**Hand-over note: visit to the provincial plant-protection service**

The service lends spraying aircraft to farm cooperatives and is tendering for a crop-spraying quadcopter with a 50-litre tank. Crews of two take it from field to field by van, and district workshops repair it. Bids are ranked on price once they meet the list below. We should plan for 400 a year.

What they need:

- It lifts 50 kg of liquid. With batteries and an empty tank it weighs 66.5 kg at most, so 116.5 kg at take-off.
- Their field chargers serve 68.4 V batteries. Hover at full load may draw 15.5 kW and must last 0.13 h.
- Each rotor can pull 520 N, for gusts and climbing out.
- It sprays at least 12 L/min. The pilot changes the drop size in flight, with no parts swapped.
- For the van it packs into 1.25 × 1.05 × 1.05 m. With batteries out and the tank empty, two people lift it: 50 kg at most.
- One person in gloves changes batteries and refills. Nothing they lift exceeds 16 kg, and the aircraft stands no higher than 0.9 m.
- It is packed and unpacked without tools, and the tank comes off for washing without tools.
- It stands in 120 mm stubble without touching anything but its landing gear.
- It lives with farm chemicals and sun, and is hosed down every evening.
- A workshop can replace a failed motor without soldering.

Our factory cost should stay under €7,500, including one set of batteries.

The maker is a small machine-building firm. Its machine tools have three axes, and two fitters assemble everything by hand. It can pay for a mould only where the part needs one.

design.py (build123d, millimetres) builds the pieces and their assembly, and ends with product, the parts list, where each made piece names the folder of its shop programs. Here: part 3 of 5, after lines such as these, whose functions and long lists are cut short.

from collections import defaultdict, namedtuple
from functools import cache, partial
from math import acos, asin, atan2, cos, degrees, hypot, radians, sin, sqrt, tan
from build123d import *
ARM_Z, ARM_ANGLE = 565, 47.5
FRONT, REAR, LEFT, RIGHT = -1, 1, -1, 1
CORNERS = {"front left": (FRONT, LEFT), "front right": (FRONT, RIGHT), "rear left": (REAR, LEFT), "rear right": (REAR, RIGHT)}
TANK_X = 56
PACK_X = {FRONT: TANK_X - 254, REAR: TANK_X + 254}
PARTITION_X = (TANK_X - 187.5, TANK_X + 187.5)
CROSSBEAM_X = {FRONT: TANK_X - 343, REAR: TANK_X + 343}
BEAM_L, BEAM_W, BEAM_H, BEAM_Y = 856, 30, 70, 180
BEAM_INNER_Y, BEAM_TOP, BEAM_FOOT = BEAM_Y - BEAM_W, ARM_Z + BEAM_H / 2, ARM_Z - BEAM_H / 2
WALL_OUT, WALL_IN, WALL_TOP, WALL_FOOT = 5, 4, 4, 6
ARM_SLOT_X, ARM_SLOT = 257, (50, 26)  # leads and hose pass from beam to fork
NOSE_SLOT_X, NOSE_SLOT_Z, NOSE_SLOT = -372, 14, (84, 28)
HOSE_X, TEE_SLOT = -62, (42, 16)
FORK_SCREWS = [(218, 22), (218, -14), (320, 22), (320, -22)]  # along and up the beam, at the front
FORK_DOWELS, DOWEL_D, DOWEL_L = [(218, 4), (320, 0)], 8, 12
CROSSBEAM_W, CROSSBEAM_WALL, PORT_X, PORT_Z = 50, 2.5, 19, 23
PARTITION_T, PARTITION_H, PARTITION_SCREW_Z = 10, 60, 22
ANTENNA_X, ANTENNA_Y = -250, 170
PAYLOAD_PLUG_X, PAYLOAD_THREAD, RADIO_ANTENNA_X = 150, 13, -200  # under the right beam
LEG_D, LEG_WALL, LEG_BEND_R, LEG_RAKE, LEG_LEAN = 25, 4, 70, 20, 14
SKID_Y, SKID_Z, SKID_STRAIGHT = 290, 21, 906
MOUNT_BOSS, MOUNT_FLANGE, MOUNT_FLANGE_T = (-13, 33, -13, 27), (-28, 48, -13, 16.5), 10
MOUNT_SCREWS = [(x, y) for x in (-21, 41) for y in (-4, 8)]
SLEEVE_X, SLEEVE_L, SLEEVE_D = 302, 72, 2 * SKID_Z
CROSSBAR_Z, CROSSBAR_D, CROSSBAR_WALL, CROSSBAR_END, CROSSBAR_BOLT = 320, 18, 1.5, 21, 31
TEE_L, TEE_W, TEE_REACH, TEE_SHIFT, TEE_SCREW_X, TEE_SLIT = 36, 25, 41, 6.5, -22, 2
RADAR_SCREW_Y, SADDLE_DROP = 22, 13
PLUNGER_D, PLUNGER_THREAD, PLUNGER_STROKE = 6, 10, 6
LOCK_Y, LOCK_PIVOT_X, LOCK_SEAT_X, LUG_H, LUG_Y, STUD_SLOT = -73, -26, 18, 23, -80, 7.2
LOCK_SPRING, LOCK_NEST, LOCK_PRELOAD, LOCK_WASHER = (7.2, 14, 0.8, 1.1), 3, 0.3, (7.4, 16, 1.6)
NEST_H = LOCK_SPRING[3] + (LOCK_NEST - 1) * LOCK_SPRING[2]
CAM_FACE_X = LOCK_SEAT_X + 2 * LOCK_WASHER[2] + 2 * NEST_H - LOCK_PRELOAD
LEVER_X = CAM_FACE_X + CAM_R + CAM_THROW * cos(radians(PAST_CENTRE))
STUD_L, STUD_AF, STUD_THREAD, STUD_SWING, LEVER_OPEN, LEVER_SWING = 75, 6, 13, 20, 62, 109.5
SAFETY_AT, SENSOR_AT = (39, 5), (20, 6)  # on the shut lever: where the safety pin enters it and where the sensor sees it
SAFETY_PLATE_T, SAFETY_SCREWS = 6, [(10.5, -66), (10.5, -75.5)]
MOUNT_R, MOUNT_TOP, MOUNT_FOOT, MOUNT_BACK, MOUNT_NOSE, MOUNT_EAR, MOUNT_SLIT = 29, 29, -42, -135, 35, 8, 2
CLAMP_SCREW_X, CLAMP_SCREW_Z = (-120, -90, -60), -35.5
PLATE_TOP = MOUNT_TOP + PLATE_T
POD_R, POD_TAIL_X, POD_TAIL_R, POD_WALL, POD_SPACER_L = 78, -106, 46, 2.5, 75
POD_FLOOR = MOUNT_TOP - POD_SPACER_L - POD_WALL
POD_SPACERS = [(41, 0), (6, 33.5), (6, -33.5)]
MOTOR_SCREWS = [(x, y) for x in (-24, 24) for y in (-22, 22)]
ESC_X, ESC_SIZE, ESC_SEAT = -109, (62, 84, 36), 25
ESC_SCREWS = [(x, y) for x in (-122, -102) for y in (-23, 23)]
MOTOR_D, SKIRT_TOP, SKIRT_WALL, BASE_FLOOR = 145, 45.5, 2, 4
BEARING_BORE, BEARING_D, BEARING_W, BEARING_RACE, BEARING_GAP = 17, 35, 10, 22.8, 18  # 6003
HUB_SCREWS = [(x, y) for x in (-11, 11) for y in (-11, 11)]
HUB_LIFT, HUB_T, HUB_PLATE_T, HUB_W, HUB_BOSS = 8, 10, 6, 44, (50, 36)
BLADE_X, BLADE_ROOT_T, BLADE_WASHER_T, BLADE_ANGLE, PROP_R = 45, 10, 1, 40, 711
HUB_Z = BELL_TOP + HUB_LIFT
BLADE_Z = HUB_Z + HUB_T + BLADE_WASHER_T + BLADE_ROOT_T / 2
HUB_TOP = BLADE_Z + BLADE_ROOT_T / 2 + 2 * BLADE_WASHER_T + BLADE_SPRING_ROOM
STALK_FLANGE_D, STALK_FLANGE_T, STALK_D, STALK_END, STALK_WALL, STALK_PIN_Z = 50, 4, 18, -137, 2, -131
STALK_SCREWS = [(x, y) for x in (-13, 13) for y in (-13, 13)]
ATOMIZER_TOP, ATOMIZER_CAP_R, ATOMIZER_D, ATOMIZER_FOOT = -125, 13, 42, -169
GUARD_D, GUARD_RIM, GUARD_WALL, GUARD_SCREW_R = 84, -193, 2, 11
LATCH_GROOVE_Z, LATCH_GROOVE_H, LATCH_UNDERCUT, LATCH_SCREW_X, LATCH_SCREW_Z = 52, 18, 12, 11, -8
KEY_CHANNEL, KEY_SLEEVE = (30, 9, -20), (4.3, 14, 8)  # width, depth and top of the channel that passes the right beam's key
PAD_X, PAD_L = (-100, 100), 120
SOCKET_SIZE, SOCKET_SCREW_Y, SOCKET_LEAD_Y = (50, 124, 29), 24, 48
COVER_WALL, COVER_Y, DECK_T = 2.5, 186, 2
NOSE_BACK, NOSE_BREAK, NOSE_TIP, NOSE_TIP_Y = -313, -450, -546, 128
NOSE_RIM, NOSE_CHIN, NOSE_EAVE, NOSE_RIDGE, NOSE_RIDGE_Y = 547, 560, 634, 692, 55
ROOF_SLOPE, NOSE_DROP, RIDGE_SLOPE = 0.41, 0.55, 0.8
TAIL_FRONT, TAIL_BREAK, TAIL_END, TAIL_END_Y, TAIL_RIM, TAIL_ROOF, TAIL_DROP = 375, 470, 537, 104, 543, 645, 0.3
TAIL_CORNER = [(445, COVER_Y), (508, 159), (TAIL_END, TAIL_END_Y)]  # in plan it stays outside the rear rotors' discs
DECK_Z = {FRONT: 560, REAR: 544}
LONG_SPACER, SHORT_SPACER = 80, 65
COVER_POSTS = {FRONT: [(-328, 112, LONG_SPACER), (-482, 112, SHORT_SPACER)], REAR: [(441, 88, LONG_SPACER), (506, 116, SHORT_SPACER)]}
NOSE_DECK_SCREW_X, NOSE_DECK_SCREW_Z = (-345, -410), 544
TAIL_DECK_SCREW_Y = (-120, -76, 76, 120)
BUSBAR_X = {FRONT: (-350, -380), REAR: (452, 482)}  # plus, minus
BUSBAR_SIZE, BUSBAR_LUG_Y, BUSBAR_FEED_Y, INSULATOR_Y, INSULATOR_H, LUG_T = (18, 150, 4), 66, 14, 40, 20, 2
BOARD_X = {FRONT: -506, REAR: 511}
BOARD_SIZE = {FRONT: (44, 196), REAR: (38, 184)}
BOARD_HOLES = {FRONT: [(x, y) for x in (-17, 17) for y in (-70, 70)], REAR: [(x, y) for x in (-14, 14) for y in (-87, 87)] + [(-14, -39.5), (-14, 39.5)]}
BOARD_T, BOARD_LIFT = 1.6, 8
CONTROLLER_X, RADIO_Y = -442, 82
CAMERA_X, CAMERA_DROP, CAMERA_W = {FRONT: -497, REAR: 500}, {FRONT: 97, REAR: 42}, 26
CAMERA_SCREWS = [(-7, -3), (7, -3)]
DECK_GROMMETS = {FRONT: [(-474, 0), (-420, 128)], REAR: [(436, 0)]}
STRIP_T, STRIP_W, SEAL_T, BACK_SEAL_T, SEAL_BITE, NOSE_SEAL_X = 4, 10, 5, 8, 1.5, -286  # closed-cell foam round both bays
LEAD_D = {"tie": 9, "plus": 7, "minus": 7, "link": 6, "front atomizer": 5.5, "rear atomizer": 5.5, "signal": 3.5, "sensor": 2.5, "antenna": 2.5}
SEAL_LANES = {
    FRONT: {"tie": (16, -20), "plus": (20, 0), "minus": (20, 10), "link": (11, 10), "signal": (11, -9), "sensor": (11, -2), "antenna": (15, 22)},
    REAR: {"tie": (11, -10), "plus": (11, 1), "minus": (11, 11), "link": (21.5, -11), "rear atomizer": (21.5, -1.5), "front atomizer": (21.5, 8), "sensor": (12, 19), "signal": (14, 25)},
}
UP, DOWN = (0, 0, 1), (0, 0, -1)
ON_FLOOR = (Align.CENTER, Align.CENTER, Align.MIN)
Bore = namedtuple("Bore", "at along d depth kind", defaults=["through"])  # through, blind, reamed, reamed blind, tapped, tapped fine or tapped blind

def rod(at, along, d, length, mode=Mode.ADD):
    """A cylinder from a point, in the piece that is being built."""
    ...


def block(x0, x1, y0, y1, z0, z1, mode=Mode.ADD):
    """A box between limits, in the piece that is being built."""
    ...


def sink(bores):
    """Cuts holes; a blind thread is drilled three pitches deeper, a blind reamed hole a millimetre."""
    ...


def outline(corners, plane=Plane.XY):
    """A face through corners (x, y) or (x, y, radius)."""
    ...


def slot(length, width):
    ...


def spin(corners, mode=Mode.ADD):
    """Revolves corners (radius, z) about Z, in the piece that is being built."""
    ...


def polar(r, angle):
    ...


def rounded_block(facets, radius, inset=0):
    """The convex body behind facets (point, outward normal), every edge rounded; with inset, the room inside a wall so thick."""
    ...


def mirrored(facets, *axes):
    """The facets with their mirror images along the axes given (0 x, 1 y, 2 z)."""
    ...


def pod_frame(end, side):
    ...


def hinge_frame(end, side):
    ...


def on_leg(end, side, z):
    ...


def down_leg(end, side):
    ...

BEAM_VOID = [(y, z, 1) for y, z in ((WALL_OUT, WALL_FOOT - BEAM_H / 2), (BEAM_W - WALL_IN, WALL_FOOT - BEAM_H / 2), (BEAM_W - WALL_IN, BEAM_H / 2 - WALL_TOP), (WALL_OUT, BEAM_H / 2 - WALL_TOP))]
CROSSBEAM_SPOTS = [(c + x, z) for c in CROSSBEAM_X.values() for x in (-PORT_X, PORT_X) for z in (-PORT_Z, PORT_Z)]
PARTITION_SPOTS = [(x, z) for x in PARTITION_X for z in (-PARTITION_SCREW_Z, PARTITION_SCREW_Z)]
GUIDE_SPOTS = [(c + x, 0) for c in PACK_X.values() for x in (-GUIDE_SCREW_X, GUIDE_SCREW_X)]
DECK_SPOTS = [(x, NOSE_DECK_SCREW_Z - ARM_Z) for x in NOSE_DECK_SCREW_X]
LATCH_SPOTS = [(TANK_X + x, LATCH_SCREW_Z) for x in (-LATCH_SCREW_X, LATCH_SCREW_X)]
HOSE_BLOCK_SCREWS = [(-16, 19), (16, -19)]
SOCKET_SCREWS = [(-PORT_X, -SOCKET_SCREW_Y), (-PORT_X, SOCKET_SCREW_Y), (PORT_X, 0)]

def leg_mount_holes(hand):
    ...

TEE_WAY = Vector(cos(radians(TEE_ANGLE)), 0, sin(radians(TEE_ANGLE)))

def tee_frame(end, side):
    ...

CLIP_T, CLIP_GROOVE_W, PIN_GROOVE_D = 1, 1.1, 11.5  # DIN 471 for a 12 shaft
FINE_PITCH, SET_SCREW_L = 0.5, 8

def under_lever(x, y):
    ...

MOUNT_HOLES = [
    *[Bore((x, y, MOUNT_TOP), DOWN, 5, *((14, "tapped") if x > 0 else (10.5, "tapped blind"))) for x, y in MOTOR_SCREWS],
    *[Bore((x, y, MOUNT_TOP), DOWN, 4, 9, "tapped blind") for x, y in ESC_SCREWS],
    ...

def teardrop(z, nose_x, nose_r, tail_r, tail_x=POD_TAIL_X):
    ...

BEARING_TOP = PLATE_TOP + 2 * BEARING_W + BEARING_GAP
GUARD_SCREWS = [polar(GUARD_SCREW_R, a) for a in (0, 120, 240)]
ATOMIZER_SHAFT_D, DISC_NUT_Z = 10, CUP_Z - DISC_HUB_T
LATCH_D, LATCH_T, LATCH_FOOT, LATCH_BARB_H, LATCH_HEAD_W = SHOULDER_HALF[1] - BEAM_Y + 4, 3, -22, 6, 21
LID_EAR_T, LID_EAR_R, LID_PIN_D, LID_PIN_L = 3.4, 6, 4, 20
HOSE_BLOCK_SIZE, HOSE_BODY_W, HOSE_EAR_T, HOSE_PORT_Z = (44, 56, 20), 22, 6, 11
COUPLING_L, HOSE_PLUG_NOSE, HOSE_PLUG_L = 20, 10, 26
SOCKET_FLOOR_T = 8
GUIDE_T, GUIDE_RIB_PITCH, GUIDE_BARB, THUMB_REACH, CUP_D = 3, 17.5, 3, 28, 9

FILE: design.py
# ---------------------------------------------------------------- covers and decks, in the aircraft's own coordinates

LEAN = tan(radians(1.5))
INSERT_D, INSERT_L = 5, 8
LEAD_NOTCH_Y, LEAD_NOTCH_TOP, SOCKET_LEAD_Z = SOCKET_LEAD_Y + 7, BEAM_TOP + 22, BEAM_TOP + 13


@cache
def nose_body(wall):
    cheek = (NOSE_TIP_Y - COVER_Y) / (NOSE_BREAK - NOSE_TIP)
    eave = (NOSE_BREAK, COVER_Y - 2, NOSE_EAVE)
    ridge = (NOSE_BREAK, NOSE_RIDGE_Y, NOSE_RIDGE)
    ends = [((NOSE_BACK, 0, BEAM_TOP), (1, 0, LEAN)), ((NOSE_TIP, 0, NOSE_CHIN), (-1, 0, LEAN))]
    hood = [((0, 0, NOSE_RIM - 40), DOWN), ((0, COVER_Y, NOSE_RIM), (0, 1, LEAN)), ((NOSE_BREAK, COVER_Y, NOSE_RIM), (cheek, 1, 1.2 * LEAN)), (eave, (0, ROOF_SLOPE, 1)), (eave, (-NOSE_DROP, ROOF_SLOPE, 1)), ((0, 0, NOSE_RIDGE - 8), UP), ((NOSE_BREAK, 0, NOSE_RIDGE - 8), (-NOSE_DROP, 0, 1))]
    crest = [((0, 0, NOSE_CHIN + 5), DOWN), ((0, 95, 0), (0, 1, 0)), (ridge, UP), (ridge, (-NOSE_DROP, 0, 1)), (ridge, (0, RIDGE_SLOPE, 1)), (ridge, (-NOSE_DROP, RIDGE_SLOPE, 1))]
    with BuildPart() as body:
        for facets in (hood, crest):
            add(rounded_block(mirrored(facets + ends, 1), 8, wall))
    return body.part


@cache
def tail_body(wall):
    cheeks = [((x0, y0, TAIL_RIM), (y0 - y1, x1 - x0, LEAN * hypot(y0 - y1, x1 - x0))) for (x0, y0), (x1, y1) in zip(TAIL_CORNER, TAIL_CORNER[1:])]
    facets = [((TAIL_FRONT, 0, BEAM_TOP), (-1, 0, LEAN)), ((TAIL_END, 0, TAIL_RIM), (1, 0, LEAN)), ((0, 0, TAIL_RIM - 40), DOWN), ((0, COVER_Y, TAIL_RIM), (0, 1, LEAN)), *cheeks, ((0, 0, TAIL_ROOF), UP), ((TAIL_BREAK, 0, TAIL_ROOF), (TAIL_DROP, 0, 1))]
    bay = [((CROSSBEAM_X[REAR] + SOCKET_SIZE[0] / 2 + 1, 0, BEAM_TOP), (1, 0, -LEAN)), ((0, SOCKET_SIZE[1] / 2 + 2, BEAM_TOP), (0, 1, -LEAN)), ((TAIL_FRONT - 40, 0, 0), (-1, 0, 0)), ((0, 0, TAIL_ROOF + 40), UP), ((0, 0, TAIL_RIM - 60), DOWN)]
    with BuildPart() as body:
        add(rounded_block(mirrored(facets, 1), 10, wall))
        add(rounded_block(mirrored(bay, 1), 4, -wall), mode=Mode.SUBTRACT)
    return body.part


def cover_posts(end):
    return [Vector(x, side * y, DECK_Z[end] + DECK_T + length) for x, y, length in COVER_POSTS[end] for side in (LEFT, RIGHT)]


def cover_shell(end, body):
    """The shell with its bosses, cut back to clear beams, crossbeam and the socket's leads, in the piece that is being built."""
    add(body(0))
    add(body(COVER_WALL), mode=Mode.SUBTRACT)
    for at in cover_posts(end):
        add(Solid.make_cone(4.6, 5.4, 40, Plane(at)) & body(COVER_WALL / 2))
        add((Solid.make_cylinder(INSERT_D / 2, INSERT_L, Plane(at)) + Solid.make_cone(INSERT_D / 2, 2, 40, Plane(at))) & body(COVER_WALL), mode=Mode.SUBTRACT)
    x = end * (BEAM_L / 2 + 1)
    extrude(outline([(x + end * 2.5, 500), (x, BEAM_TOP + 1, 2), (0, BEAM_TOP + 1), (0, 500)], Plane.XZ), COVER_Y + 5, both=True, mode=Mode.SUBTRACT)
    face = CROSSBEAM_X[end] + end * SOCKET_SIZE[0] / 2
    notch = [(-LEAD_NOTCH_Y - 1, BEAM_TOP), (LEAD_NOTCH_Y + 1, BEAM_TOP), (LEAD_NOTCH_Y, LEAD_NOTCH_TOP, 5), (-LEAD_NOTCH_Y, LEAD_NOTCH_TOP, 5)]
    extrude(outline(notch, Plane.YZ.offset(face)), 6, both=True, mode=Mode.SUBTRACT)


def make_nose_cover():
    with BuildPart() as cover:
        cover_shell(FRONT, nose_body)
        for side in (LEFT, RIGHT):
            over_fork = [(NOSE_BACK - 30, BEAM_TOP), (NOSE_BACK - 26, BEAM_TOP + 14, 3), (NOSE_BACK + 5, BEAM_TOP + 14), (NOSE_BACK + 5, BEAM_TOP)]
            extrude(outline(over_fork, Plane.XZ.offset(side * BEAM_Y)), 10, both=True, mode=Mode.SUBTRACT)
        extrude(outline([(NOSE_TIP - 10, NOSE_CHIN + 2), (NOSE_BREAK - 25, NOSE_RIM), (NOSE_BACK, NOSE_RIM), (NOSE_BACK, 450), (NOSE_TIP - 10, 450)], Plane.XZ), COVER_Y + 5, both=True, mode=Mode.SUBTRACT)
    return cover.part


def make_tail_cover():
    with BuildPart() as cover:
        cover_shell(REAR, tail_body)
        split(bisect_by=Plane.XY.offset(TAIL_RIM), keep=Keep.TOP)
    return cover.part


BACK_SEAL = {FRONT: (BEAM_INNER_Y, BEAM_FOOT + 3), REAR: (SOCKET_SIZE[1] / 2 + 4, BEAM_TOP - 5)}  # half width and foot


def cover_seal(end, body, top):
    """A foam strip inside a cover's edge: the deck's rim, the beams and the crossbeam press into it."""
    z, tip, step, foot = DECK_Z[end] - 1, end * 600, end * (BEAM_L / 2 + 1), BEAM_TOP - SEAL_BITE
    with BuildPart() as seal:
        add(body(COVER_WALL))
        add(body(COVER_WALL + STRIP_T), mode=Mode.SUBTRACT)
        band = [(tip, z), (step, z), (step, foot), (0, foot), (0, top), (step + end * STRIP_W, top), (step + end * STRIP_W, z + STRIP_W), (tip, z + STRIP_W)]
        extrude(outline(band, Plane.XZ), COVER_Y, both=True, mode=Mode.INTERSECT)
        block(0, step + end * 2 * STRIP_W, -BACK_SEAL[end][0], BACK_SEAL[end][0], z, top, Mode.SUBTRACT)
    return seal.part


def make_nose_seal():
    with BuildPart() as seal:
        add(cover_seal(FRONT, nose_body, BEAM_TOP + 18))
        for side in (LEFT, RIGHT):
            block(NOSE_BACK - 28, 0, side * (BEAM_Y + 1), side * COVER_Y, ARM_Z, BEAM_TOP + 12, Mode.SUBTRACT)
    return seal.part


def make_tail_seal():
    return cover_seal(REAR, tail_body, BEAM_TOP + STRIP_W)


def foam(corners, holes, thickness):
    """A seal cut from sheet, with holes (x, y, diameter) for leads."""
    with BuildPart() as seal:
        extrude(outline(corners), thickness)
        for x, y, d in holes:
            rod((x, y, 0), UP, d, thickness, Mode.SUBTRACT)
    return seal.part


def back_seal(end):
    """It fills a cover's notch round the socket's leads, and the gap behind the deck."""
    (y, foot), edge, notch = BACK_SEAL[end], BEAM_TOP + 1 + SEAL_BITE, LEAD_NOTCH_Y + SEAL_BITE
    half = [(y, foot, 1), (y, edge, 1), (notch + 1, edge, 1), (notch, LEAD_NOTCH_TOP + SEAL_BITE, 6)]
    return foam([*half, *[(-a, b, r) for a, b, r in half[::-1]]], [(side * SOCKET_LEAD_Y, SOCKET_LEAD_Z, LEAD_D["tie"]) for side in (LEFT, RIGHT)], BACK_SEAL_T)


def make_nose_back_seal():
    return back_seal(FRONT)


def make_tail_back_seal():
    return back_seal(REAR)


BEAM_CAP = [(0, -BEAM_H / 2, 1), (BEAM_W + 3, -BEAM_H / 2, 1), (BEAM_W + 3, BEAM_H / 2, 1), (0, BEAM_H / 2, 1)]


def lead_holes(end):
    return [(*at, LEAD_D[lead]) for lead, at in SEAL_LANES[end].items()]


def make_beam_cap():
    return foam(BEAM_CAP, [], SEAL_T)


def make_tail_cable_seal():
    """It closes a beam's rear end; under the deck it leaves the beam a drain."""
    return foam([(y, max(z, WALL_FOOT + 4 - BEAM_H / 2), r) for y, z, r in BEAM_CAP], lead_holes(REAR), SEAL_T)


def make_nose_cable_seal():
    """A bulkhead in each beam, between the wet hose's part and the nose's window."""
    return foam([(y + SEAL_BITE * (1 if y > BEAM_W / 2 else -1), z + SEAL_BITE * (1 if z > 0 else -1), r + SEAL_BITE) for y, z, r in BEAM_VOID], lead_holes(FRONT), SEAL_T)


BEND_R = 2
DECK_Y, DECK_EAR_X = COVER_Y - 5.5, BEAM_L / 2 + SEAL_T - SEAL_BITE
STANDOFF_D, CLINCH_D, DECK_GROMMET_D = 4.2, 4.2, 10


def fuse_foot(end):
    return sum(BUSBAR_X[end]) / 2, FUSE_L / 2 - FUSE_Y


def deck_holes(end):
    """x, y and diameter."""
    return [
        *[(p.X, p.Y, 4.5) for p in cover_posts(end)],
        *[(x, y, 4.5) for x in BUSBAR_X[end] for y in (-INSULATOR_Y, INSULATOR_Y)],
        (*fuse_foot(end), 4.5),
        *[(BOARD_X[end] + x, y, STANDOFF_D) for x, y in BOARD_HOLES[end]],
        *[(CAMERA_X[end] + x, y, CLINCH_D) for x, y in CAMERA_SCREWS],
        *[(x, y, DECK_GROMMET_D) for x, y in DECK_GROMMETS[end]],
    ]


def both_sides(corners):
    return [*corners, *[(c[0], -c[1], *c[2:]) for c in corners[::-1]]]


def flange(u, v, way, length):
    """The section of a flange whose outer face lies at u, leaving a sheet whose far face lies at v; way is (inward, along the flange)."""
    (a, b), reach = way, BEND_R + DECK_T + 0.5
    return [(u + a * reach, v), (u, v, BEND_R + DECK_T), (u, v + b * length), (u + a * DECK_T, v + b * length), (u + a * DECK_T, v + b * DECK_T, BEND_R), (u + a * reach, v + b * DECK_T)]


NOSE_FLANGE, NOSE_FLANGE_X = 25, (NOSE_BACK - 5, 2 - BEAM_L / 2)
TAIL_FLANGE, TAIL_FLANGE_X, TAIL_FLANGE_Y = 52, CROSSBEAM_X[REAR] + CROSSBEAM_W / 2, BEAM_INNER_Y - 3


def make_nose_deck():
    z, edge, root, ear = DECK_Z[FRONT], DECK_Y, BEAM_INNER_Y - BEND_R - DECK_T, -DECK_EAR_X
    back, front = NOSE_FLANGE_X
    with BuildPart() as deck:
        extrude(outline(both_sides([(back, root), (front, root), (front, root - 2), (ear, root - 2), (ear, edge, 3), (NOSE_BREAK + 2, edge, 6), (NOSE_TIP + 5, NOSE_TIP_Y - 3.5, 6)]), Plane.XY.offset(z)), DECK_T)
        for side in (LEFT, RIGHT):
            extrude(outline(flange(side * BEAM_INNER_Y, z + DECK_T, (-side, -1), NOSE_FLANGE), Plane.YZ.offset(front)), back - front)
            sink([Bore((x, side * BEAM_INNER_Y, NOSE_DECK_SCREW_Z), (0, -side, 0), 4.5, DECK_T) for x in NOSE_DECK_SCREW_X])
        sink([Bore((x, y, z), UP, d, DECK_T) for x, y, d in deck_holes(FRONT)])
    return deck.part


def make_tail_deck():
    z, edge, root, ear = DECK_Z[REAR], DECK_Y, TAIL_FLANGE_X + BEND_R + DECK_T, DECK_EAR_X
    corner = [(x - dx, y - dy, 8) for (x, y), (dx, dy) in zip(TAIL_CORNER, ((1, COVER_Y - edge), (4, 4), (5, 1.5)))]
    with BuildPart() as deck:
        extrude(outline(both_sides([(root, TAIL_FLANGE_Y), (ear, TAIL_FLANGE_Y), (ear, edge, 3), *corner]), Plane.XY.offset(z)), DECK_T)
        extrude(outline(flange(TAIL_FLANGE_X, z, (1, 1), TAIL_FLANGE), Plane.XZ), TAIL_FLANGE_Y, both=True)
        sink([Bore((TAIL_FLANGE_X, y, ARM_Z + PORT_Z), (1, 0, 0), 4.5, DECK_T) for y in TAIL_DECK_SCREW_Y])
        sink([Bore((x, y, z), UP, d, DECK_T) for x, y, d in deck_holes(REAR)])
    return deck.part


BRACKET_W, BRACKET_HEEL = 24, -10


def camera_bracket(drop):
    y = CAMERA_W / 2 + DECK_T
    with BuildPart() as bracket:
        block(-BRACKET_W / 2, BRACKET_W / 2, BRACKET_HEEL, y - BEND_R - DECK_T, -DECK_T, 0)
        extrude(outline(flange(y, 0, (-1, -1), drop), Plane.YZ), BRACKET_W / 2, both=True)
        rod((0, y, -drop), (0, -1, 0), BRACKET_W, DECK_T)
        sink([Bore((0, y, -drop), (0, -1, 0), 4.5, DECK_T), *[Bore((x, y, 0), DOWN, 3.4, DECK_T) for x, y in CAMERA_SCREWS]])
    return bracket.part


def make_front_camera_bracket():
    return camera_bracket(CAMERA_DROP[FRONT])


def make_rear_camera_bracket():
    return camera_bracket(CAMERA_DROP[REAR])


# ---------------------------------------------------------------- electrics

def make_busbar():
    width, length, thickness = BUSBAR_SIZE
    with BuildPart() as bar:
        with BuildSketch():
            RectangleRounded(width, length, 2)
            for spots, d in (((-BUSBAR_LUG_Y, BUSBAR_FEED_Y, BUSBAR_LUG_Y), 6.6), ((-INSULATOR_Y, INSULATOR_Y), 4.5)):
                with Locations(*[(0, y) for y in spots]):
                    Circle(d / 2, mode=Mode.SUBTRACT)
        extrude(amount=thickness)
    return bar.part


LUG_END, LUG_BARREL_D = 24, 11


def make_cable_lug():
    with BuildPart() as lug:
        with BuildSketch():
            with Locations((3, 0)):
                RectangleRounded(19, 13, 4)
            Circle(3.2, mode=Mode.SUBTRACT)
        extrude(amount=LUG_T)
        rod((10, 0, LUG_BARREL_D / 2 + 0.1), (1, 0, 0), LUG_BARREL_D, LUG_END - 10)
        rod((13, 0, LUG_BARREL_D / 2 + 0.1), (1, 0, 0), LUG_BARREL_D - 3, LUG_END - 13, Mode.SUBTRACT)
    return lug.part


TERMINAL_T, TERMINAL_END, TERMINAL_D, TERMINAL_TURN = 0.8, 16, 6.5, 60


def make_ring_terminal():
    with BuildPart() as terminal:
        with BuildSketch():
            with Locations((2.5, 0)):
                SlotOverall(13, 8)
            Circle(2.15, mode=Mode.SUBTRACT)
        extrude(amount=TERMINAL_T)
        rod((7, 0, TERMINAL_D / 2 + 0.1), (1, 0, 0), TERMINAL_D, TERMINAL_END - 7)
        rod((10, 0, TERMINAL_D / 2 + 0.1), (1, 0, 0), TERMINAL_D - 1.5, TERMINAL_END - 10, Mode.SUBTRACT)
    return terminal.part


TAP_D, FUSE_Y, FUSE_L, FUSE_RISE = {FRONT: 2.5, REAR: 5}, 2, 56, 16  # the leads from busbars to boards, and the fuse in each plus lead
ARM_PLUG_X, ARM_PLUG_L = -75, 40  # each lead parts in the tube's end, so a pod comes off as a unit
ARM_PLUGS = {"plus": ("Power plug", 9, 8), "minus": ("Power plug", -9, 8), "signal": ("Signal plug", -13, -6), "atomizer": ("Atomizer plug", 13, -6)}


def lead_plug(lead, d, length):
    """A plug and socket, or the two halves of a fuse holder, in a lead."""
    r, bore, middle = d / 2, lead / 2, length / 2
    with BuildPart() as plug:
        spin([(bore, 0), (r - 2, 0), (r - 0.8, 6), (r - 0.8, middle - 4), (r, middle - 4), (r, middle + 4), (r - 0.8, middle + 4), (r - 0.8, length - 6), (r - 2, length), (bore, length)])
    return plug.part


FUSE_FOOT = DECK_T + INSULATOR_H + BUSBAR_SIZE[2] + FUSE_RISE  # from the deck's underside to the fuse's axis


def fuse_holder(lead, d):
    """Its foot stands on the deck between the busbars."""
    with BuildPart() as holder:
        add(lead_plug(lead, d, FUSE_L))
        foot = (0, DECK_T - FUSE_FOOT, FUSE_L / 2)
        rod(foot, (0, 1, 0), 7.5, FUSE_FOOT - DECK_T - lead)
        sink([Bore(foot, (0, 1, 0), 4, 8)])
    return holder.part


def make_insulator():
    with BuildPart() as post:
        with BuildSketch():
            RegularPolygon(7.5, 6, major_radius=False)
        extrude(amount=INSULATOR_H)
        sink([Bore((0, 0, 0), UP, 4, 6.6), Bore((0, 0, INSULATOR_H), DOWN, 4, 6.6)])
    return post.part


def circuit_board(end):
    with BuildPart() as board:
        with BuildSketch():
            RectangleRounded(*BOARD_SIZE[end], 2)
            with Locations(*BOARD_HOLES[end]):
                Circle(1.6, mode=Mode.SUBTRACT)
        extrude(amount=BOARD_T)
    return board.part


def make_signal_board():
    return circuit_board(FRONT)


def make_power_board():
    return circuit_board(REAR)


CONTROLLER_SIZE, RADIO_SIZE, PAD_T = (48, 74, 18), (40, 50, 14), 3

def make_flight_controller():
    length, width, height = CONTROLLER_SIZE
    with BuildPart() as unit:
        with BuildSketch():
            RectangleRounded(length, width, 4)
        extrude(amount=height)
        with Locations((0, 0, height)), GridLocations(4.5, 0, 9, 1):
            Box(2.2, width - 16, 5, mode=Mode.SUBTRACT)
        with Locations((0, 0, 8)), GridLocations(14, width, 3, 2):
            Box(10, 6, 5, mode=Mode.SUBTRACT)
    return unit.part


def make_damping_pad():
    with BuildPart() as pad:
        with BuildSketch():
            RectangleRounded(RADIO_SIZE[0] - 2, RADIO_SIZE[1] - 2, 4)
        extrude(amount=PAD_T)
    return pad.part


def make_receiver():
    with BuildPart() as unit:
        with BuildSketch():
            RectangleRounded(*RADIO_SIZE[:2], 4)
        extrude(amount=RADIO_SIZE[2])
        chamfer(unit.edges().group_by(Axis.Z)[-1], 1.5)
    return unit.part


def make_antenna():
    with BuildPart() as antenna:
        spin([(0, -4), (3, -4), (3, 0), (9, 0), (9, 8), (6, 12), (6, 34), (9, 38), (9, 72, 4), (0, 72)])
    return antenna.part


def make_camera():
    with BuildPart() as camera:
        Box(30, CAMERA_W, 32)
        fillet(camera.edges().filter_by(Axis.Y), 7)
        rod((14, 0, 0), (1, 0, 0), 20, 9)
        rod((22, 0, 0), (1, 0, 0), 14, 1, Mode.SUBTRACT)
        rod((0, -CAMERA_W / 2, 0), (0, 1, 0), 4.3, CAMERA_W, Mode.SUBTRACT)
    return camera.part


def make_radar():
    with BuildPart() as radar:
        with BuildSketch():
            RectangleRounded(90, 72, 8)
        extrude(amount=-24)
        chamfer(radar.edges().group_by(Axis.Z)[0], 5)
        sink([Bore((0, y, 0), DOWN, 4, 10) for y in (-RADAR_SCREW_Y, RADAR_SCREW_Y)])
    return radar.part


def make_payload_plug():
    with BuildPart() as plug:
        spin([(0, -6), (PAYLOAD_THREAD / 2, -6), (PAYLOAD_THREAD / 2, 0), (9.5, 0), (9.5, 4), (7.5, 4), (7.5, 8), (9.5, 8), (9.5, 22), (6, 36), (0, 36)])
    return plug.part


def make_edge_trim():
    """It lines a beam's window; z = 0 lies on the beam's inner face."""
    length, height = NOSE_SLOT
    with BuildPart() as trim:
        for grow, z, thickness in ((4, 0, 1), (0.2, -WALL_IN, WALL_IN), (4, -WALL_IN - 1, 1)):
            extrude(Pos(0, 0, z) * slot(length + grow, height + grow), thickness)
        extrude(slot(length - 2, height - 2), WALL_IN + 1, both=True, mode=Mode.SUBTRACT)
    return trim.part


def make_slot_trim():
    """It lines the beam's slot behind a fork; z = 0 lies on the outer face."""
    length, height = ARM_SLOT
    with BuildPart() as trim:
        for grow, z, thickness in ((0.2, -WALL_OUT, WALL_OUT), (4, -WALL_OUT - 1, 1)):
            extrude(Pos(0, 0, z) * slot(length + grow, height + grow), thickness)
        extrude(slot(length - 2, height - 2), -WALL_OUT - 1, mode=Mode.SUBTRACT)
    return trim.part


RADAR_LEAD_D, TIE_Z = 4, (385, 455)
LEAD_OFF_LEG = (LEG_D + RADAR_LEAD_D) / 2 + 0.3


def make_cable_tie():
    """Round a leg and the radar's lead, which lies at +x."""
    with BuildPart() as tie:
        for grow, mode in ((1, Mode.ADD), (0, Mode.SUBTRACT)):
            extrude(teardrop(0, LEAD_OFF_LEG, LEAD_OFF_LEG - LEG_D / 2 + grow, LEG_D / 2 + grow, 0), 1.8, both=True, mode=mode)
        block(-LEG_D / 2 - 4, -LEG_D / 2 - 0.5, -2.5, 2.5, -3, 3)
    return tie.part


def make_grommet():
    with BuildPart() as grommet:
        spin([(3, -1.5), (5.5, -1.5), (6, 0), (DECK_GROMMET_D / 2 + 0.1, 0), (DECK_GROMMET_D / 2 + 0.1, DECK_T), (7, DECK_T), (7, DECK_T + 1.5, 1), (3, DECK_T + 1.5)])
    return grommet.part


# ---------------------------------------------------------------- standard parts

CAP_HEADS = {3: (5.5, 3, 2.5), 4: (7, 4, 3), 5: (8.5, 5, 4), 6: (10, 6, 5)}  # ISO 4762: head, height, key
BUTTON_HEADS = {3: (5.7, 1.65, 2), 4: (7.6, 2.2, 2.5), 5: (9.5, 2.75, 3), 6: (10.5, 3.3, 4)}  # ISO 7380
M8_WASHER = (8.4, 16, 1.6)  # ISO 7089
NUTS = {3: (5.5, 2.4, 4), 4: (7, 3.2, 5), 6: (10, 5.2, 7), 8: (13, 6.8, 9.2)}  # across flats, plain height, height with nylon


@cache
def screw(d, length, button=False):
    head, height, key = (BUTTON_HEADS if button else CAP_HEADS)[d]
    crown = [(head / 2, 0.15 * height), (0.38 * head, 0.8 * height, 0.4 * head), (0.62 * key, height)] if button else [(head / 2, 0.9 * height), (0.45 * head, height)]
    with BuildPart() as part:
        spin([(0, -length), (0.38 * d, -length), (d / 2, 0.12 * d - length), (d / 2, 0), (head / 2, 0), *crown, (0, height)])
        with BuildSketch(Plane.XY.offset(height)):
            RegularPolygon(key / 2, 6, major_radius=False)
        extrude(amount=-0.55 * height, mode=Mode.SUBTRACT)
    return part.part


@cache
def nut(d, locking=False):
    flats, height, overall = NUTS[d]
    with BuildPart() as part:
        with BuildSketch():
            RegularPolygon(flats / 2, 6, major_radius=False)
        extrude(amount=height)
        if locking:
            with Locations((0, 0, height)):
                Cone(0.47 * flats, 0.4 * flats, overall - height, align=ON_FLOOR)
        rod((0, 0, 0), UP, d, overall, Mode.SUBTRACT)
    return part.part


def hex_spacer(length):
    """An M4 stud stands on z = 0 and the body hangs below it."""
    with BuildPart() as spacer:
        with BuildSketch():
            RegularPolygon(3.5, 6, major_radius=False)
        extrude(amount=-length)
        rod((0, 0, 0), UP, 4, 7)
        rod((0, 0, -length), UP, 4, 10, Mode.SUBTRACT)
    return spacer.part


def make_set_screw():
    with BuildPart() as part:
        spin([(0, -SET_SCREW_L), (1.25, -SET_SCREW_L), (2, 0.75 - SET_SCREW_L), (2, 0), (0, 0)])
        with BuildSketch():
            RegularPolygon(1, 6, major_radius=False)
        extrude(amount=-2.5, mode=Mode.SUBTRACT)
    return part.part


def make_clinch_nut():
    with BuildPart() as part:
        spin([(1.5, -0.9), (CLINCH_D / 2, -0.9), (CLINCH_D / 2, 0), (3.15, 0), (3.15, 1.5), (1.5, 1.5)])
    return part.part


def make_insert():
    with BuildPart() as part:
        spin([(2, -INSERT_L), (INSERT_D / 2, -INSERT_L), (INSERT_D / 2, 0), (2, 0)])
    return part.part


def make_lid_pin():
    with BuildPart() as pin:
        Cylinder(LID_PIN_D / 2, LID_PIN_L, align=ON_FLOOR)
        chamfer(pin.edges().filter_by(GeomType.CIRCLE), 0.4)
    return pin.part


def make_dowel():
    with BuildPart() as pin:
        Cylinder(DOWEL_D / 2, DOWEL_L, align=ON_FLOOR)
        chamfer(pin.edges().filter_by(GeomType.CIRCLE), 0.8)
    return pin.part


def make_o_ring():
    with BuildPart() as part:
        Torus(13, 1)
    return part.part


# ---------------------------------------------------------------- where the pieces go, and in what order

PLACES, BODIES = defaultdict(list), {"frame": []}
JOINS, JOINTS, STOPS, DRIVES, LIMBS, FOLLOWERS, SPRINGS = [], [], [], [], [], [], []
TANK_LIFT, PACK_LIFT, HOSE_PLUG_PULL = 520, 300, HOSE_PLUG_NOSE + 5
HOSE_PLUGS = {LEFT: "left hose", RIGHT: "right hose"}


def xyz(v):
    return [round(c, 4) + 0 for c in v]


def seat(at, way=UP):
    """The place of a screw, nut or bush whose own z points that way."""
    return Plane(at, z_dir=way).location


def fit(steps, piece, places, body="frame", way=UP, travel=40, join=()):
    """Places copies of a piece, notes the steps that bring them in along their own `way`, and joins them to (copy, how) pairs."""
    names = []
    for place in places:
        PLACES[piece].append(place)
        names.append(name := f"{piece}-{len(PLACES[piece])}")
        BODIES.setdefault(body, []).append(name)
        JOINS.extend([name, other, how] for other, how in join)
        way_in = xyz((place * Pos(way)).position - place.position)
        if len(names) > 1 and steps[-1]["from"] == way_in:
            steps[-1]["put"].append(name)
        else:
            steps.append({"put": [name], "from": way_in, "travel": travel})
    return names[0] if len(names) == 1 else names


def with_last(steps):
    """The two parts of a bought unit go in together."""
    steps[-2]["put"] += steps.pop()["put"]


def mount(steps, name, group, way, travel):
    """Builds a group aside and brings it in."""
    steps += [{"group": name, "steps": group}, {"put": [f"@{name}"], "from": xyz(way), "travel": travel}]


def hinge(name, on, moves, at, axis, **more):
    JOINTS.append({"name": name, "type": "hinge", "on": on, "moves": moves, "at": xyz(at), "axis": xyz(axis), **more})


def slide(name, on, moves, at, axis, **more):
    JOINTS.append({"name": name, "type": "slide", "on": on, "moves": moves, "at": xyz(at), "axis": xyz(axis), **more})


def drive(name, on, moves, at, axis, by, rated, peak, rpm):
    hinge(name, on, moves, at, axis)
    DRIVES.append({"joint": name, "by": by, "rated": rated, "peak": peak, "speed": 6 * rpm})


def stop(joint, at, *between):
    STOPS.append({"joint": joint, "at": at, "between": list(between)})


def lifts_out(steps, body, copy, at, lift, rest, holders, tongue, **first):
    """A body that a hand draws straight up from its rest, once the tongue of each holder has bent aside; the last step brought it in."""
    bent = {f"{holder} tongue": tongue.angle for holder in holders}
    for holder, name in zip(holders, bent):
        piece, number = holder.split("-")
        plane = Plane(PLACES[piece][int(number) - 1] * Pos(0, tongue.root, tongue.pivot))
        LIMBS.append({"name": name, "of": holder, "box": [[-tongue.width / 2, tongue.root, tongue.low], [tongue.width / 2, tongue.tip, tongue.high]], "at": xyz(plane.origin), "axis": xyz(-plane.x_dir), "range": [0, tongue.angle]})
        steps[-1].setdefault("aside", {})[name] = xyz(plane.z_dir * (tongue.root - tongue.tip) * sin(radians(tongue.angle)))
    slide(body, "frame", body, at, UP, range=[0, lift], comes_out=True, after={**first, **bent}, holds_by="hand")
    stop(body, 0, copy, rest)


def in_beam(side, x, depth, z):
    """The point so deep behind a beam's outer face, and so far above its middle."""
    return Vector(x, side * (BEAM_Y - depth), ARM_Z + z)


def on_beam(side, x, depth, z, outward=True):
    """A place on a beam, with y up and z out of the aircraft or into it."""
    way = side if outward else -side
    return Plane(in_beam(side, x, depth, z), x_dir=(-way, 0, 0), z_dir=(0, way, 0)).location


SEAL_X = {FRONT: NOSE_SEAL_X - SEAL_T / 2, REAR: (BEAM_L + SEAL_T) / 2}


def across_beam(side, x):
    """A place for a seal whose middle lies at x, in or on a beam."""
    return Plane(in_beam(side, x + side * SEAL_T / 2, 0, 0), x_dir=(0, -side, 0), z_dir=(-side, 0, 0)).location


def facing(end, x, z):
    """A place on the centre line whose x points to that end of the aircraft."""
    return Location((x, 0, z), (0, 0, 90 - 90 * end))


def build_frame(steps):
    crossbeams = [facing(end, x, ARM_Z) for end, x in CROSSBEAM_X.items()]
    beams = {}
    for side, piece in ((LEFT, "Left beam"), (RIGHT, "Right beam")):
        beams[side] = fit(steps, piece, [Pos(0, side * BEAM_Y, ARM_Z)], way=(0, side, 0))
        fit(steps, "Nose cable seal", [across_beam(side, SEAL_X[FRONT])], way=(0, 0, side), travel=150, join=[(beams[side], "press")])
        if side == LEFT:
            fit(steps, "Crossbeam", crossbeams, travel=80)
            fit(steps, "Partition", [Plane((x - PARTITION_T / 2, 0, ARM_Z), x_dir=(0, 1, 0), z_dir=(1, 0, 0)).location for x in PARTITION_X], way=(1, 0, 0))
        fit(steps, "Crossbeam screw", [on_beam(side, x, BEAM_W - WALL_IN, z) for x, z in CROSSBEAM_SPOTS], travel=45)
        fit(steps, "Partition screw", [on_beam(side, x, BEAM_W - WALL_IN, z) for x, z in PARTITION_SPOTS], travel=45)
    build_landing_gear(steps)
    forks = {}
    for corner, (end, side) in CORNERS.items():
        fit(steps, "Slot trim", [on_beam(side, end * ARM_SLOT_X, 0, 0)], travel=15, join=[(beams[side], "snap")])
        forks[corner] = fit(group := [], "Left fork" if side == LEFT else "Right fork", [hinge_frame(end, side).location])
        fit(group, "Fork dowel", [on_beam(side, end * x, WALL_OUT, -end * z) for x, z in FORK_DOWELS], way=DOWN, travel=15, join=[(forks[corner], "press")])
        mount(steps, f"{corner} fork", group, (0, side, 0), 40)
        fit(steps, "Fork screw", [on_beam(side, end * x, WALL_OUT, -end * z, False) for x, z in FORK_SCREWS], travel=50)
    guides, pads, latches = {end: [] for end in PACK_X}, [], []
    for side, beam in beams.items():
        for end, x in PACK_X.items():
            guides[end].append(fit(steps, "Pack guide", [on_beam(side, x, BEAM_W, 0, False)], travel=20))
        fit(steps, "Guide screw", [on_beam(side, x, BEAM_W + GUIDE_T, z, False) for x, z in GUIDE_SPOTS], travel=25)
        pads += fit(steps, "Tank pad", [Location((TANK_X + x, side * BEAM_INNER_Y, BEAM_TOP), (0, 0, 90 - 90 * side)) for x in PAD_X], join=[(beam, "glue")])
        latches.append(fit(steps, "Tank latch", [on_beam(side, TANK_X, -LATCH_D, LATCH_SCREW_Z, False)], way=DOWN))
        fit(steps, "Latch screw", [on_beam(side, x, -LATCH_D, z) for x, z in LATCH_SPOTS])
        group, at = [], on_beam(side, HOSE_X, 0, 0)
        fit(group, "Hose block", [at])
        fit(group, "Hose tee", [at * Rot(180, 0, 0)], travel=15)
        port, plug = at * seat((0, -HOSE_BLOCK_SIZE[1] / 2, HOSE_PORT_Z), (0, -1, 0)), HOSE_PLUGS[side]
        parts = [fit(group, "Hose coupling", [port], travel=15), fit(group, "Hose plug", [port * Pos(0, 0, COUPLING_L)], plug, travel=15)]
        with_last(group)
        slide(plug, "frame", plug, port.position, DOWN, range=[0, HOSE_PLUG_PULL], comes_out=True, holds_by=parts[::-1])
        stop(plug, 0, *parts[::-1])
        mount(steps, f"hose block {side}", group, (0, side, 0), 40)
        fit(steps, "Hose block screw", [at * Pos(x, y, HOSE_EAR_T) for x, y in HOSE_BLOCK_SCREWS], travel=30)
        fit(steps, "Edge trim", [on_beam(side, NOSE_SLOT_X, BEAM_W, NOSE_SLOT_Z, False)], travel=15, join=[(beam, "snap")])
        fit(steps, "Antenna", [Pos(ANTENNA_X, side * ANTENNA_Y, BEAM_TOP)], travel=15)
        for piece, end in (("Beam cap", FRONT), ("Tail cable seal", REAR)):
            fit(steps, piece, [across_beam(side, end * SEAL_X[REAR])], way=(0, 0, -end * side), travel=15, join=[(beam, "glue")])
    fit(steps, "Key sleeve", [on_beam(RIGHT, TANK_X, BEAM_W, 0, False)], travel=15)
    fit(steps, "Key screw", [on_beam(RIGHT, TANK_X, BEAM_W + KEY_SLEEVE[2], 0, False)], travel=15)
    fit(steps, "Radio antenna", [seat(in_beam(RIGHT, RADIO_ANTENNA_X, BEAM_W / 2, -BEAM_H / 2), DOWN)], travel=15)
    fit(steps, "Payload plug", [seat(in_beam(RIGHT, PAYLOAD_PLUG_X, BEAM_W / 2, -BEAM_H / 2), DOWN)], travel=15)
    sockets = {}
    for end, at in zip(CROSSBEAM_X, crossbeams):
        sockets[end] = fit(steps, "Battery socket", [at * Pos(0, 0, BEAM_H / 2)])
        fit(steps, "Socket screw", [at * Pos(x, y, BEAM_H / 2 + SOCKET_FLOOR_T) for x, y in SOCKET_SCREWS], travel=50)
    return forks, guides, pads, latches, sockets


def round_leg(z):
    """A place on the front right leg's axis, with x pointing inboard."""
    return Pos(on_leg(FRONT, RIGHT, z) - on_leg(FRONT, RIGHT, CROSSBAR_Z)) * tee_frame(FRONT, RIGHT).location


def build_landing_gear(steps):
    for side in (LEFT, RIGHT):
        group, mounts = [], []
        leg = fit(group, "Leg", [Pos(0, side * SKID_Y, SKID_Z) * Rot(0, 0, 90 + 90 * side) * Rot(-LEG_LEAN, 0, 0)])
        for end in (FRONT, REAR):
            sleeve = fit([], "Skid sleeve", [seat((end * SLEEVE_X, side * SKID_Y, SKID_Z), (1, 0, 0))], join=[(leg, "press")])
            group.append({"put": [sleeve], "along": leg})
        for end in (FRONT, REAR):
            tee, hand = tee_frame(end, side).location, end * side
            fit(group, "Tee clamp", [tee], travel=260, join=[(leg, "clamp")])
            fit(group, "Tee screw", [tee * seat((TEE_SCREW_X, 8, TEE_SHIFT), (0, 1, 0))], travel=25)
            at = Location(on_leg(end, side, BEAM_FOOT), (0, 0, 90 - 90 * end))
            fit(group, "Leg mount A" if hand > 0 else "Leg mount B", [at], way=-down_leg(REAR, hand), travel=50)
            fit(group, "Leg bolt", [at * seat(leg_mount_holes(hand)[-2].at, (0, hand, 0))], travel=50)
            mounts += [at * seat((x, hand * y, -MOUNT_FLANGE_T), DOWN) for x, y in MOUNT_SCREWS]
        mount(steps, f"leg {side}", group, (0, side, 0), 80)
        fit(steps, "Leg screw", mounts, travel=20)
        if side == LEFT:
            for end in (FRONT, REAR):
                fit(steps, "Crossbar", [facing(-end, on_leg(end, side, CROSSBAR_Z).X, CROSSBAR_Z)], way=(0, -end, 0))
    for end, side in CORNERS.values():
        tee, at = tee_frame(end, side).location, TEE_WAY * CROSSBAR_BOLT
        fit(steps, "Crossbar bolt", [tee * seat(at + Vector(0, TEE_W / 2, 0), (0, 1, 0))])
        fit(steps, "Crossbar nut", [tee * seat(at - Vector(0, TEE_W / 2, 0), (0, -1, 0))], travel=10)
    bar = Pos(on_leg(FRONT, LEFT, CROSSBAR_Z).X, 0, CROSSBAR_Z)
    fit(steps, "Radar saddle", [bar], way=DOWN)
    fit(steps, "Radar", [bar * Pos(0, 0, -SADDLE_DROP)], way=DOWN)
    fit(steps, "Radar screw", [bar * Pos(0, y, CROSSBAR_D / 2) for y in (-RADAR_SCREW_Y, RADAR_SCREW_Y)])
    for z in TIE_Z:
        steps.append({"put": [fit([], "Cable tie", [round_leg(z)], join=[(leg, "tie")])], "in_place": "tied"})


def bar_top(end):
    return DECK_Z[end] + DECK_T + INSULATOR_H + BUSBAR_SIZE[2]


def tap_place(end, k):
    """The ring terminal on the plus (0) or minus (1) busbar, with x along its lead."""
    tie = (LEFT, RIGHT)[k]
    return Location((BUSBAR_X[end][k], tie * INSULATOR_Y, bar_top(end)), (0, 0, 90 - end * (90 + TERMINAL_TURN * tie)))


def fuse_place(end):
    return Plane((fuse_foot(end)[0], -FUSE_Y, DECK_Z[end] + FUSE_FOOT), x_dir=(-1, 0, 0), z_dir=(0, 1, 0)).location


def build_deck(steps, end, socket):
    group, under, top, word = [], DECK_Z[end], DECK_Z[end] + DECK_T, "Nose" if end == FRONT else "Tail"
    deck = fit(group, f"{word} deck", [Location()])
    posts = [(BOARD_X[end] + x, y) for x, y in BOARD_HOLES[end]]
    fit(group, "Board standoff", [Pos(x, y, under) for x, y in posts], way=DOWN, travel=15, join=[(deck, "press")])
    fit(group, "Clinch nut", [Pos(CAMERA_X[end] + x, y, top) for x, y in CAMERA_SCREWS], travel=10, join=[(deck, "press")])
    fit(group, "Grommet", [Pos(x, y, under) for x, y in DECK_GROMMETS[end]], travel=10, join=[(deck, "press")])
    fit(group, "Front camera bracket" if end == FRONT else "Rear camera bracket", [Pos(CAMERA_X[end], 0, under)], way=DOWN)
    fit(group, "Bracket screw", [seat((CAMERA_X[end] + x, y, under - DECK_T), DOWN) for x, y in CAMERA_SCREWS], travel=15)
    pivot = Vector(CAMERA_X[end], 0, under - CAMERA_DROP[end])
    fit(group, "Camera", [facing(end, pivot.X, pivot.Z)], way=DOWN)
    fit(group, "Camera bolt", [seat(pivot - Vector(0, CAMERA_W / 2, 0), (0, -1, 0))])
    fit(group, "Camera nut", [seat(pivot + Vector(0, CAMERA_W / 2 + DECK_T, 0), (0, 1, 0))], travel=12)
    feet = [(x, y) for x in BUSBAR_X[end] for y in (-INSULATOR_Y, INSULATOR_Y)]
    fit(group, "Insulator", [Pos(x, y, top) for x, y in feet])
    fit(group, "Insulator screw", [seat((x, y, under), DOWN) for x, y in feet], travel=15)
    for x, tie in zip(BUSBAR_X[end], (LEFT, RIGHT)):
        bar, z, low = [], bar_top(end), bar_top(end) - BUSBAR_SIZE[2]
        fit(bar, "Busbar", [Location((x, 0, low), (0, 0, 90 - 90 * tie))])
        lugs = [(-BUSBAR_LUG_Y, LEFT), (BUSBAR_LUG_Y, RIGHT), (tie * BUSBAR_FEED_Y, -tie)]
        fit(bar, "Cable lug", [Location((x, y, z), (0, 0, 90 * way)) for y, way in lugs] + [Location((x, tie * BUSBAR_LUG_Y, low), (0, 0, 90 * tie)) * Rot(180, 0, 0)], travel=15)
        fit(bar, "Lug bolt", [Pos(x, y, z + LUG_T) for y, _ in lugs], travel=25)
        fit(bar, "Lug nut", [seat((x, y, low - LUG_T * (y == tie * BUSBAR_LUG_Y)), DOWN) for y, _ in lugs], travel=15)
        mount(group, f"{word} busbar {tie}", bar, UP, 40)
    fit(group, "Signal board" if end == FRONT else "Power board", [Pos(BOARD_X[end], 0, under + BOARD_LIFT)])
    fit(group, "Board screw", [Pos(x, y, under + BOARD_LIFT + BOARD_T) for x, y in posts], travel=15)
    taps = [(x, tie * INSULATOR_Y) for x, tie in zip(BUSBAR_X[end], (LEFT, RIGHT))]
    fit(group, "Ring terminal", [tap_place(end, k) for k in (0, 1)], travel=15)
    fit(group, "Busbar screw", [Pos(x, y, bar_top(end) + TERMINAL_T * ((x, y) in taps)) for x, y in feet], travel=20)
    fit(group, f"{word} fuse", [fuse_place(end)], way=(0, 1, 0), travel=60)
    fit(group, "Insulator screw", [seat((*fuse_foot(end), under), DOWN)], travel=15)
    if end == FRONT:
        for piece, y in (("Satellite receiver", -RADIO_Y), ("Flight controller", 0), ("Radio receiver", RADIO_Y)):
            pad = fit(group, "Damping pad", [Pos(CONTROLLER_X, y, top)], join=[(deck, "glue")])
            fit(group, piece, [Pos(CONTROLLER_X, y, top + PAD_T)], join=[(pad, "glue")])
    back = Plane.YZ.offset(CROSSBEAM_X[end] + end * (CROSSBEAM_W + BACK_SEAL_T) / 2 - BACK_SEAL_T / 2).location
    stick_back_seal = partial(fit, steps, f"{word} back seal", [back], way=(0, 0, end), travel=12, join=[(socket, "glue")])
    if end == FRONT:
        stick_back_seal()
        mount(steps, "Nose deck", group, UP, 160)
        fit(steps, "Nose deck screw", [on_beam(side, x, BEAM_W + DECK_T, z, False) for side in (LEFT, RIGHT) for x, z in DECK_SPOTS], travel=15)
    else:
        mount(steps, "Tail deck", group, (1, 0, 0), 160)
        fit(steps, "Tail deck screw", [seat((TAIL_FLANGE_X + DECK_T, y, ARM_Z + PORT_Z), (1, 0, 0)) for y in TAIL_DECK_SCREW_Y], travel=15)
        stick_back_seal()


def build_cover(steps, end):
    group, under, top, word = [], DECK_Z[end], DECK_Z[end] + DECK_T, "Nose" if end == FRONT else "Tail"
    cover = fit(group, f"{word} cover", [Location()])
    fit(group, f"{word} seal", [Location()], way=DOWN, travel=90, join=[(cover, "glue")])
    fit(group, "Cover insert", [seat(p, DOWN) for p in cover_posts(end)], travel=15, join=[(cover, "press")])
    for p in cover_posts(end):
        fit(group, "Long spacer" if p.Z - top == LONG_SPACER else "Short spacer", [Pos(p)], way=DOWN, travel=15)
    mount(steps, f"{word} cover", group, UP, 160)
    fit(steps, "Cover screw", [seat((p.X, p.Y, under), DOWN) for p in cover_posts(end)], travel=15)


def rotor_place(end, side):
    x, y = polar(1, BLADE_ANGLE)
    return Plane(pod_frame(end, side).origin, x_dir=(end * x, -side * y, 0), z_dir=UP).location


def stowed(corner):
    """The joints that move before an arm folds: the lock opens, and both blades swing back along the arm."""
    end, side = CORNERS[corner]
    return {f"{corner} safety pin": PLUNGER_STROKE, f"{corner} lever": LEVER_OPEN, f"{corner} stud": STUD_SWING, f"{corner} blade 1": -90 * end * side, f"{corner} blade 2": 90 * end * side}


def build_propeller(steps, corner):
    """Each blade turns on a bush round a shoulder bolt, between friction washers that a disc spring presses."""
    end, side = CORNERS[corner]
    group, rotor, turned = [], f"{corner} bell", rotor_place(end, side)
    hub = fit(group, "Blade hub", [turned], rotor)
    pivots = [turned * Rot(0, 0, 180 * k) * Pos(BLADE_X, 0, 0) for k in (0, 1)]
    over = BLADE_Z + BLADE_ROOT_T / 2
    for k, pivot in enumerate(pivots, 1):
        at, name = lambda z: [pivot * Pos(0, 0, z)], f"{corner} blade {k}"
        fit(group, "Blade bolt", [pivot * seat((0, 0, HUB_Z), DOWN)], rotor, travel=50)
        fit(group, "Blade washer", at(HUB_Z + HUB_T), rotor)
        blade = fit(bushed := [], "Clockwise blade" if end == side else "Anticlockwise blade", at(BLADE_Z), name)
        fit(bushed, "Blade bush", at(over - BLADE_ROOT_T), name, travel=15, join=[(blade, "press")])
        mount(group, name, bushed, UP, 45)
        washer = fit(group, "Blade washer", at(over), rotor)
        fit(group, "Blade shim", at(over + BLADE_WASHER_T), rotor)
        fit(group, "Blade spring", at(over + 2 * BLADE_WASHER_T), rotor)
        hinge(name, rotor, name, at(BLADE_Z)[0].position, UP, range=[-90, 90], holds_by=[washer, blade])
        stop(name, -90, blade, hub)
        stop(name, 90, blade, hub)
    top = HUB_TOP + HUB_PLATE_T
    fit(group, "Hub plate", [turned * Pos(0, 0, HUB_TOP)], rotor)
    fit(group, "Blade nut washer", [pivot * Pos(0, 0, top) for pivot in pivots], rotor, travel=20)
    fit(group, "Blade nut", [pivot * Pos(0, 0, top + M8_WASHER[2]) for pivot in pivots], rotor, travel=20)
    mount(steps, f"{corner} propeller", group, UP, 40)
    fit(steps, "Hub screw", [turned * Pos(x, y, top) for x, y in HUB_SCREWS], rotor, travel=60)


def build_pod(steps, corner, tube):
    end, side = CORNERS[corner]
    arm, rotor, disc, pod, turned = f"{corner} arm", f"{corner} bell", f"{corner} disc", pod_frame(end, side).location, rotor_place(end, side)
    at = lambda x, y, z, way=UP: pod * seat((x, y, z), way)
    for piece, y, z in ARM_PLUGS.values():
        fit(steps, piece, [at(ARM_PLUG_X, y, z, (1, 0, 0))], arm, travel=50)
    fit(steps, "Motor mount", [pod], arm, (1, 0, 0), 110, [(tube, "clamp")])
    fit(steps, "Tube screw", [pod * seat(b.at, -Vector(b.along)) for b in MOUNT_HOLES[-2:]], arm, travel=15)
    fit(steps, "Clamp screw", [at(x, MOUNT_EAR, CLAMP_SCREW_Z, (0, 1, 0)) for x in CLAMP_SCREW_X], arm, travel=25)
    fit(steps, "Pod plate", [pod * Pos(0, 0, MOUNT_TOP)], arm)
    motor = []
    base = fit(motor, "Motor base", [pod], arm)
    stator = fit(motor, "Stator", [pod], arm, join=[(base, "glue")])
    races = []
    for z in (BEARING_TOP - BEARING_W, PLATE_TOP):
        fit(motor, "Bearing outer ring", [at(0, 0, z)], arm, DOWN, 50, [(base, "press")])
        races.append(fit(motor, "Bearing inner ring", [at(0, 0, z)], rotor, DOWN, 50))
        with_last(motor)
        if z > PLATE_TOP:
            fit(motor, "Bearing spacer", [at(0, 0, PLATE_TOP + BEARING_W)], arm, DOWN)
    shaft = fit(motor, "Motor shaft", [turned], rotor, travel=60, join=[(race, "press") for race in races])
    fit(motor, "Circlip", [at(0, 0, PLATE_TOP - CLIP_T)], rotor, DOWN, 10, [(shaft, "snap")])
    mount(steps, f"{corner} motor", motor, UP, 40)
    fit(steps, "Motor screw", [at(x, y, PLATE_TOP + BASE_FLOOR) for x, y in MOTOR_SCREWS], arm, travel=70)
    fit(steps, "Speed controller", [pod * Pos(0, 0, PLATE_TOP)], arm, travel=60)
    fit(steps, "Controller screw", [at(x, y, PLATE_TOP + ESC_SEAT) for x, y in ESC_SCREWS], arm, travel=55)
    fit(steps, "Pod spacer", [pod * Pos(x, y, MOUNT_TOP) for x, y in POD_SPACERS], arm, DOWN, 20)
    bowl = []
    shell = fit(bowl, "Pod shell", [pod], arm)
    fit(bowl, "Stalk", [pod], arm, DOWN)
    fit(bowl, "Stalk screw", [at(x, y, POD_FLOOR - STALK_FLANGE_T, DOWN) for x, y in STALK_SCREWS], arm, travel=20)
    fit(bowl, "Stalk nut", [at(x, y, POD_FLOOR + POD_WALL) for x, y in STALK_SCREWS], arm, travel=15)
    seal = fit(bowl, "Stalk seal", [pod], arm, travel=15, join=[(shell, "press")])
    fit(bowl, "Drip valve", [pod], arm, travel=30, join=[(seal, "press")])
    parts = [fit(bowl, "Atomizer motor", [pod], arm, DOWN), fit(bowl, "Atomizer rotor", [pod], disc, DOWN)]
    with_last(bowl)
    fit(bowl, "Atomizer screw", [at(0, y * ATOMIZER_CAP_R, STALK_PIN_Z, (0, y, 0)) for y in (-1, 1)], arm, travel=15)
    fit(bowl, "Disc guard", [pod], arm, DOWN, 50)
    fit(bowl, "Guard screw", [at(x, y, ATOMIZER_FOOT - GUARD_WALL, DOWN) for x, y in GUARD_SCREWS], arm, travel=45)
    fit(bowl, "Spray disc", [pod], disc, DOWN, 20)
    fit(bowl, "Disc nut", [at(0, 0, DISC_NUT_Z, DOWN)], disc, travel=15)
    mount(steps, f"{corner} bowl", bowl, DOWN, 90)
    fit(steps, "Shell screw", [at(x, y, POD_FLOOR, DOWN) for x, y in POD_SPACERS], arm, travel=20)
    can = []
    bell = fit(can, "Motor bell", [turned], rotor)
    magnets = fit(can, "Magnet ring", [turned], rotor, DOWN, join=[(bell, "glue")])
    mount(steps, f"{corner} can", can, UP, 60)
    build_propeller(steps, corner)
    # Each joint turns its propeller the way it lifts; 45 rpm/V gives 0.21 N m an ampere, and 2850 rpm under load from a charged pack.
    drive(f"{corner} rotor", arm, rotor, pod.position, (0, 0, -end * side), [stator, magnets], 20, 36, 2850)
    drive(f"{corner} atomizer", arm, disc, pod.position, UP, parts, 0.2, 0.25, 15000)


def build_plunger(steps, name, on, place, drawn_back, **more):
    """An index plunger; its joint draws the pin back, or lets it out if it stands drawn back."""
    body = fit(steps, "Plunger body", [place], on, DOWN, 25)
    pin = fit(steps, "Plunger pin", [place * Pos(0, 0, -PLUNGER_STROKE * drawn_back)], name, DOWN, 25)
    with_last(steps)
    slide(name, on, name, place.position, Plane(place).z_dir * (1 if drawn_back else -1), range=[0, PLUNGER_STROKE], holds_by=[pin, body], **more)
    stop(name, 0, pin, body)
    stop(name, PLUNGER_STROKE, pin, body)
    return pin


def build_lock(steps, corner, head, fork_name):
    """The stud swings into the head's lug, the cam squeezes the disc springs, and the safety pin enters the shut lever."""
    end, side = CORNERS[corner]
    arm, stud, lever, washer, safety = (f"{corner} {word}" for word in ("arm", "stud", "lever", "cam washer", "safety pin"))
    plane, low = hinge_frame(end, side), -end * side
    frame = plane.location
    pivot, cam = frame * Pos(LOCK_PIVOT_X, LOCK_Y, 0), frame * Pos(LEVER_X, LOCK_Y, 0)
    upright = pivot * Rot(90 + 90 * low, 0, 0)
    on_stud = lambda x, way=1: [frame * Plane((x, LOCK_Y, 0), x_dir=(0, 1, 0), z_dir=(way, 0, 0)).location]
    fit(steps, "Stud pin", [upright], stud, travel=50)
    bolt = fit(steps, "Lock stud", on_stud((LOCK_PIVOT_X + LEVER_X) / 2), stud, travel=25)
    seat_washer = fit(steps, "Lock washer", on_stud(LOCK_SEAT_X), stud, travel=30)
    first, thickness = LOCK_SEAT_X + LOCK_WASHER[2] - LOCK_PRELOAD / 2, LOCK_SPRING[2]
    for k in range(LOCK_NEST):
        fit(steps, "Lock spring", on_stud(first + k * thickness), stud, travel=30)
    for k in range(LOCK_NEST)[::-1]:
        spring = fit(steps, "Lock spring", on_stud(first + 2 * NEST_H - k * thickness, -1), stud, DOWN, 30)
    cam_washer = fit(steps, "Lock washer", on_stud(CAM_FACE_X - LOCK_WASHER[2]), washer, travel=30)
    handle = fit(group := [], "Lock lever", [cam], lever)
    fit(group, "Lever pin", [cam], stud, travel=25)
    mount(steps, lever, group, plane.x_dir, 20)
    fit(steps, "Set screw", [upright * Pos(0, 0, 2 + SET_SCREW_L)], stud, travel=20)
    pin = build_plunger(steps, safety, arm, frame * seat((*under_lever(*SAFETY_AT), low * (LUG_H / 2 + SAFETY_PLATE_T)), (0, 0, -low)), False)
    hinge(stud, "frame", stud, pivot.position, -plane.z_dir, range=[0, STUD_SWING], after={safety: PLUNGER_STROKE, lever: LEVER_OPEN}, holds_by=[seat_washer, head])
    hinge(lever, stud, lever, cam.position, -plane.z_dir, range=[0, LEVER_SWING], after={safety: PLUNGER_STROKE}, holds_by=[pin, handle])
    slide(washer, stud, washer, on_stud(CAM_FACE_X)[0].position, plane.x_dir, range=[-LOCK_PRELOAD / 2, LOCK_PRELOAD])
    FOLLOWERS.append({"joint": washer, "between": [cam_washer, handle], "toward": 1})
    SPRINGS.append({"copy": spring, "from": [stud, xyz(on_stud(LOCK_SEAT_X + LOCK_WASHER[2])[0].position)], "to": [washer, xyz(on_stud(CAM_FACE_X - LOCK_WASHER[2])[0].position)]})
    for joint, angle, *between in ((stud, 0, bolt, head), (stud, STUD_SWING, bolt, fork_name), (lever, 0, handle, head), (lever, LEVER_SWING, handle, "Left beam-1" if side == LEFT else "Right beam-1")):
        stop(joint, angle, *between)
    return seat_washer
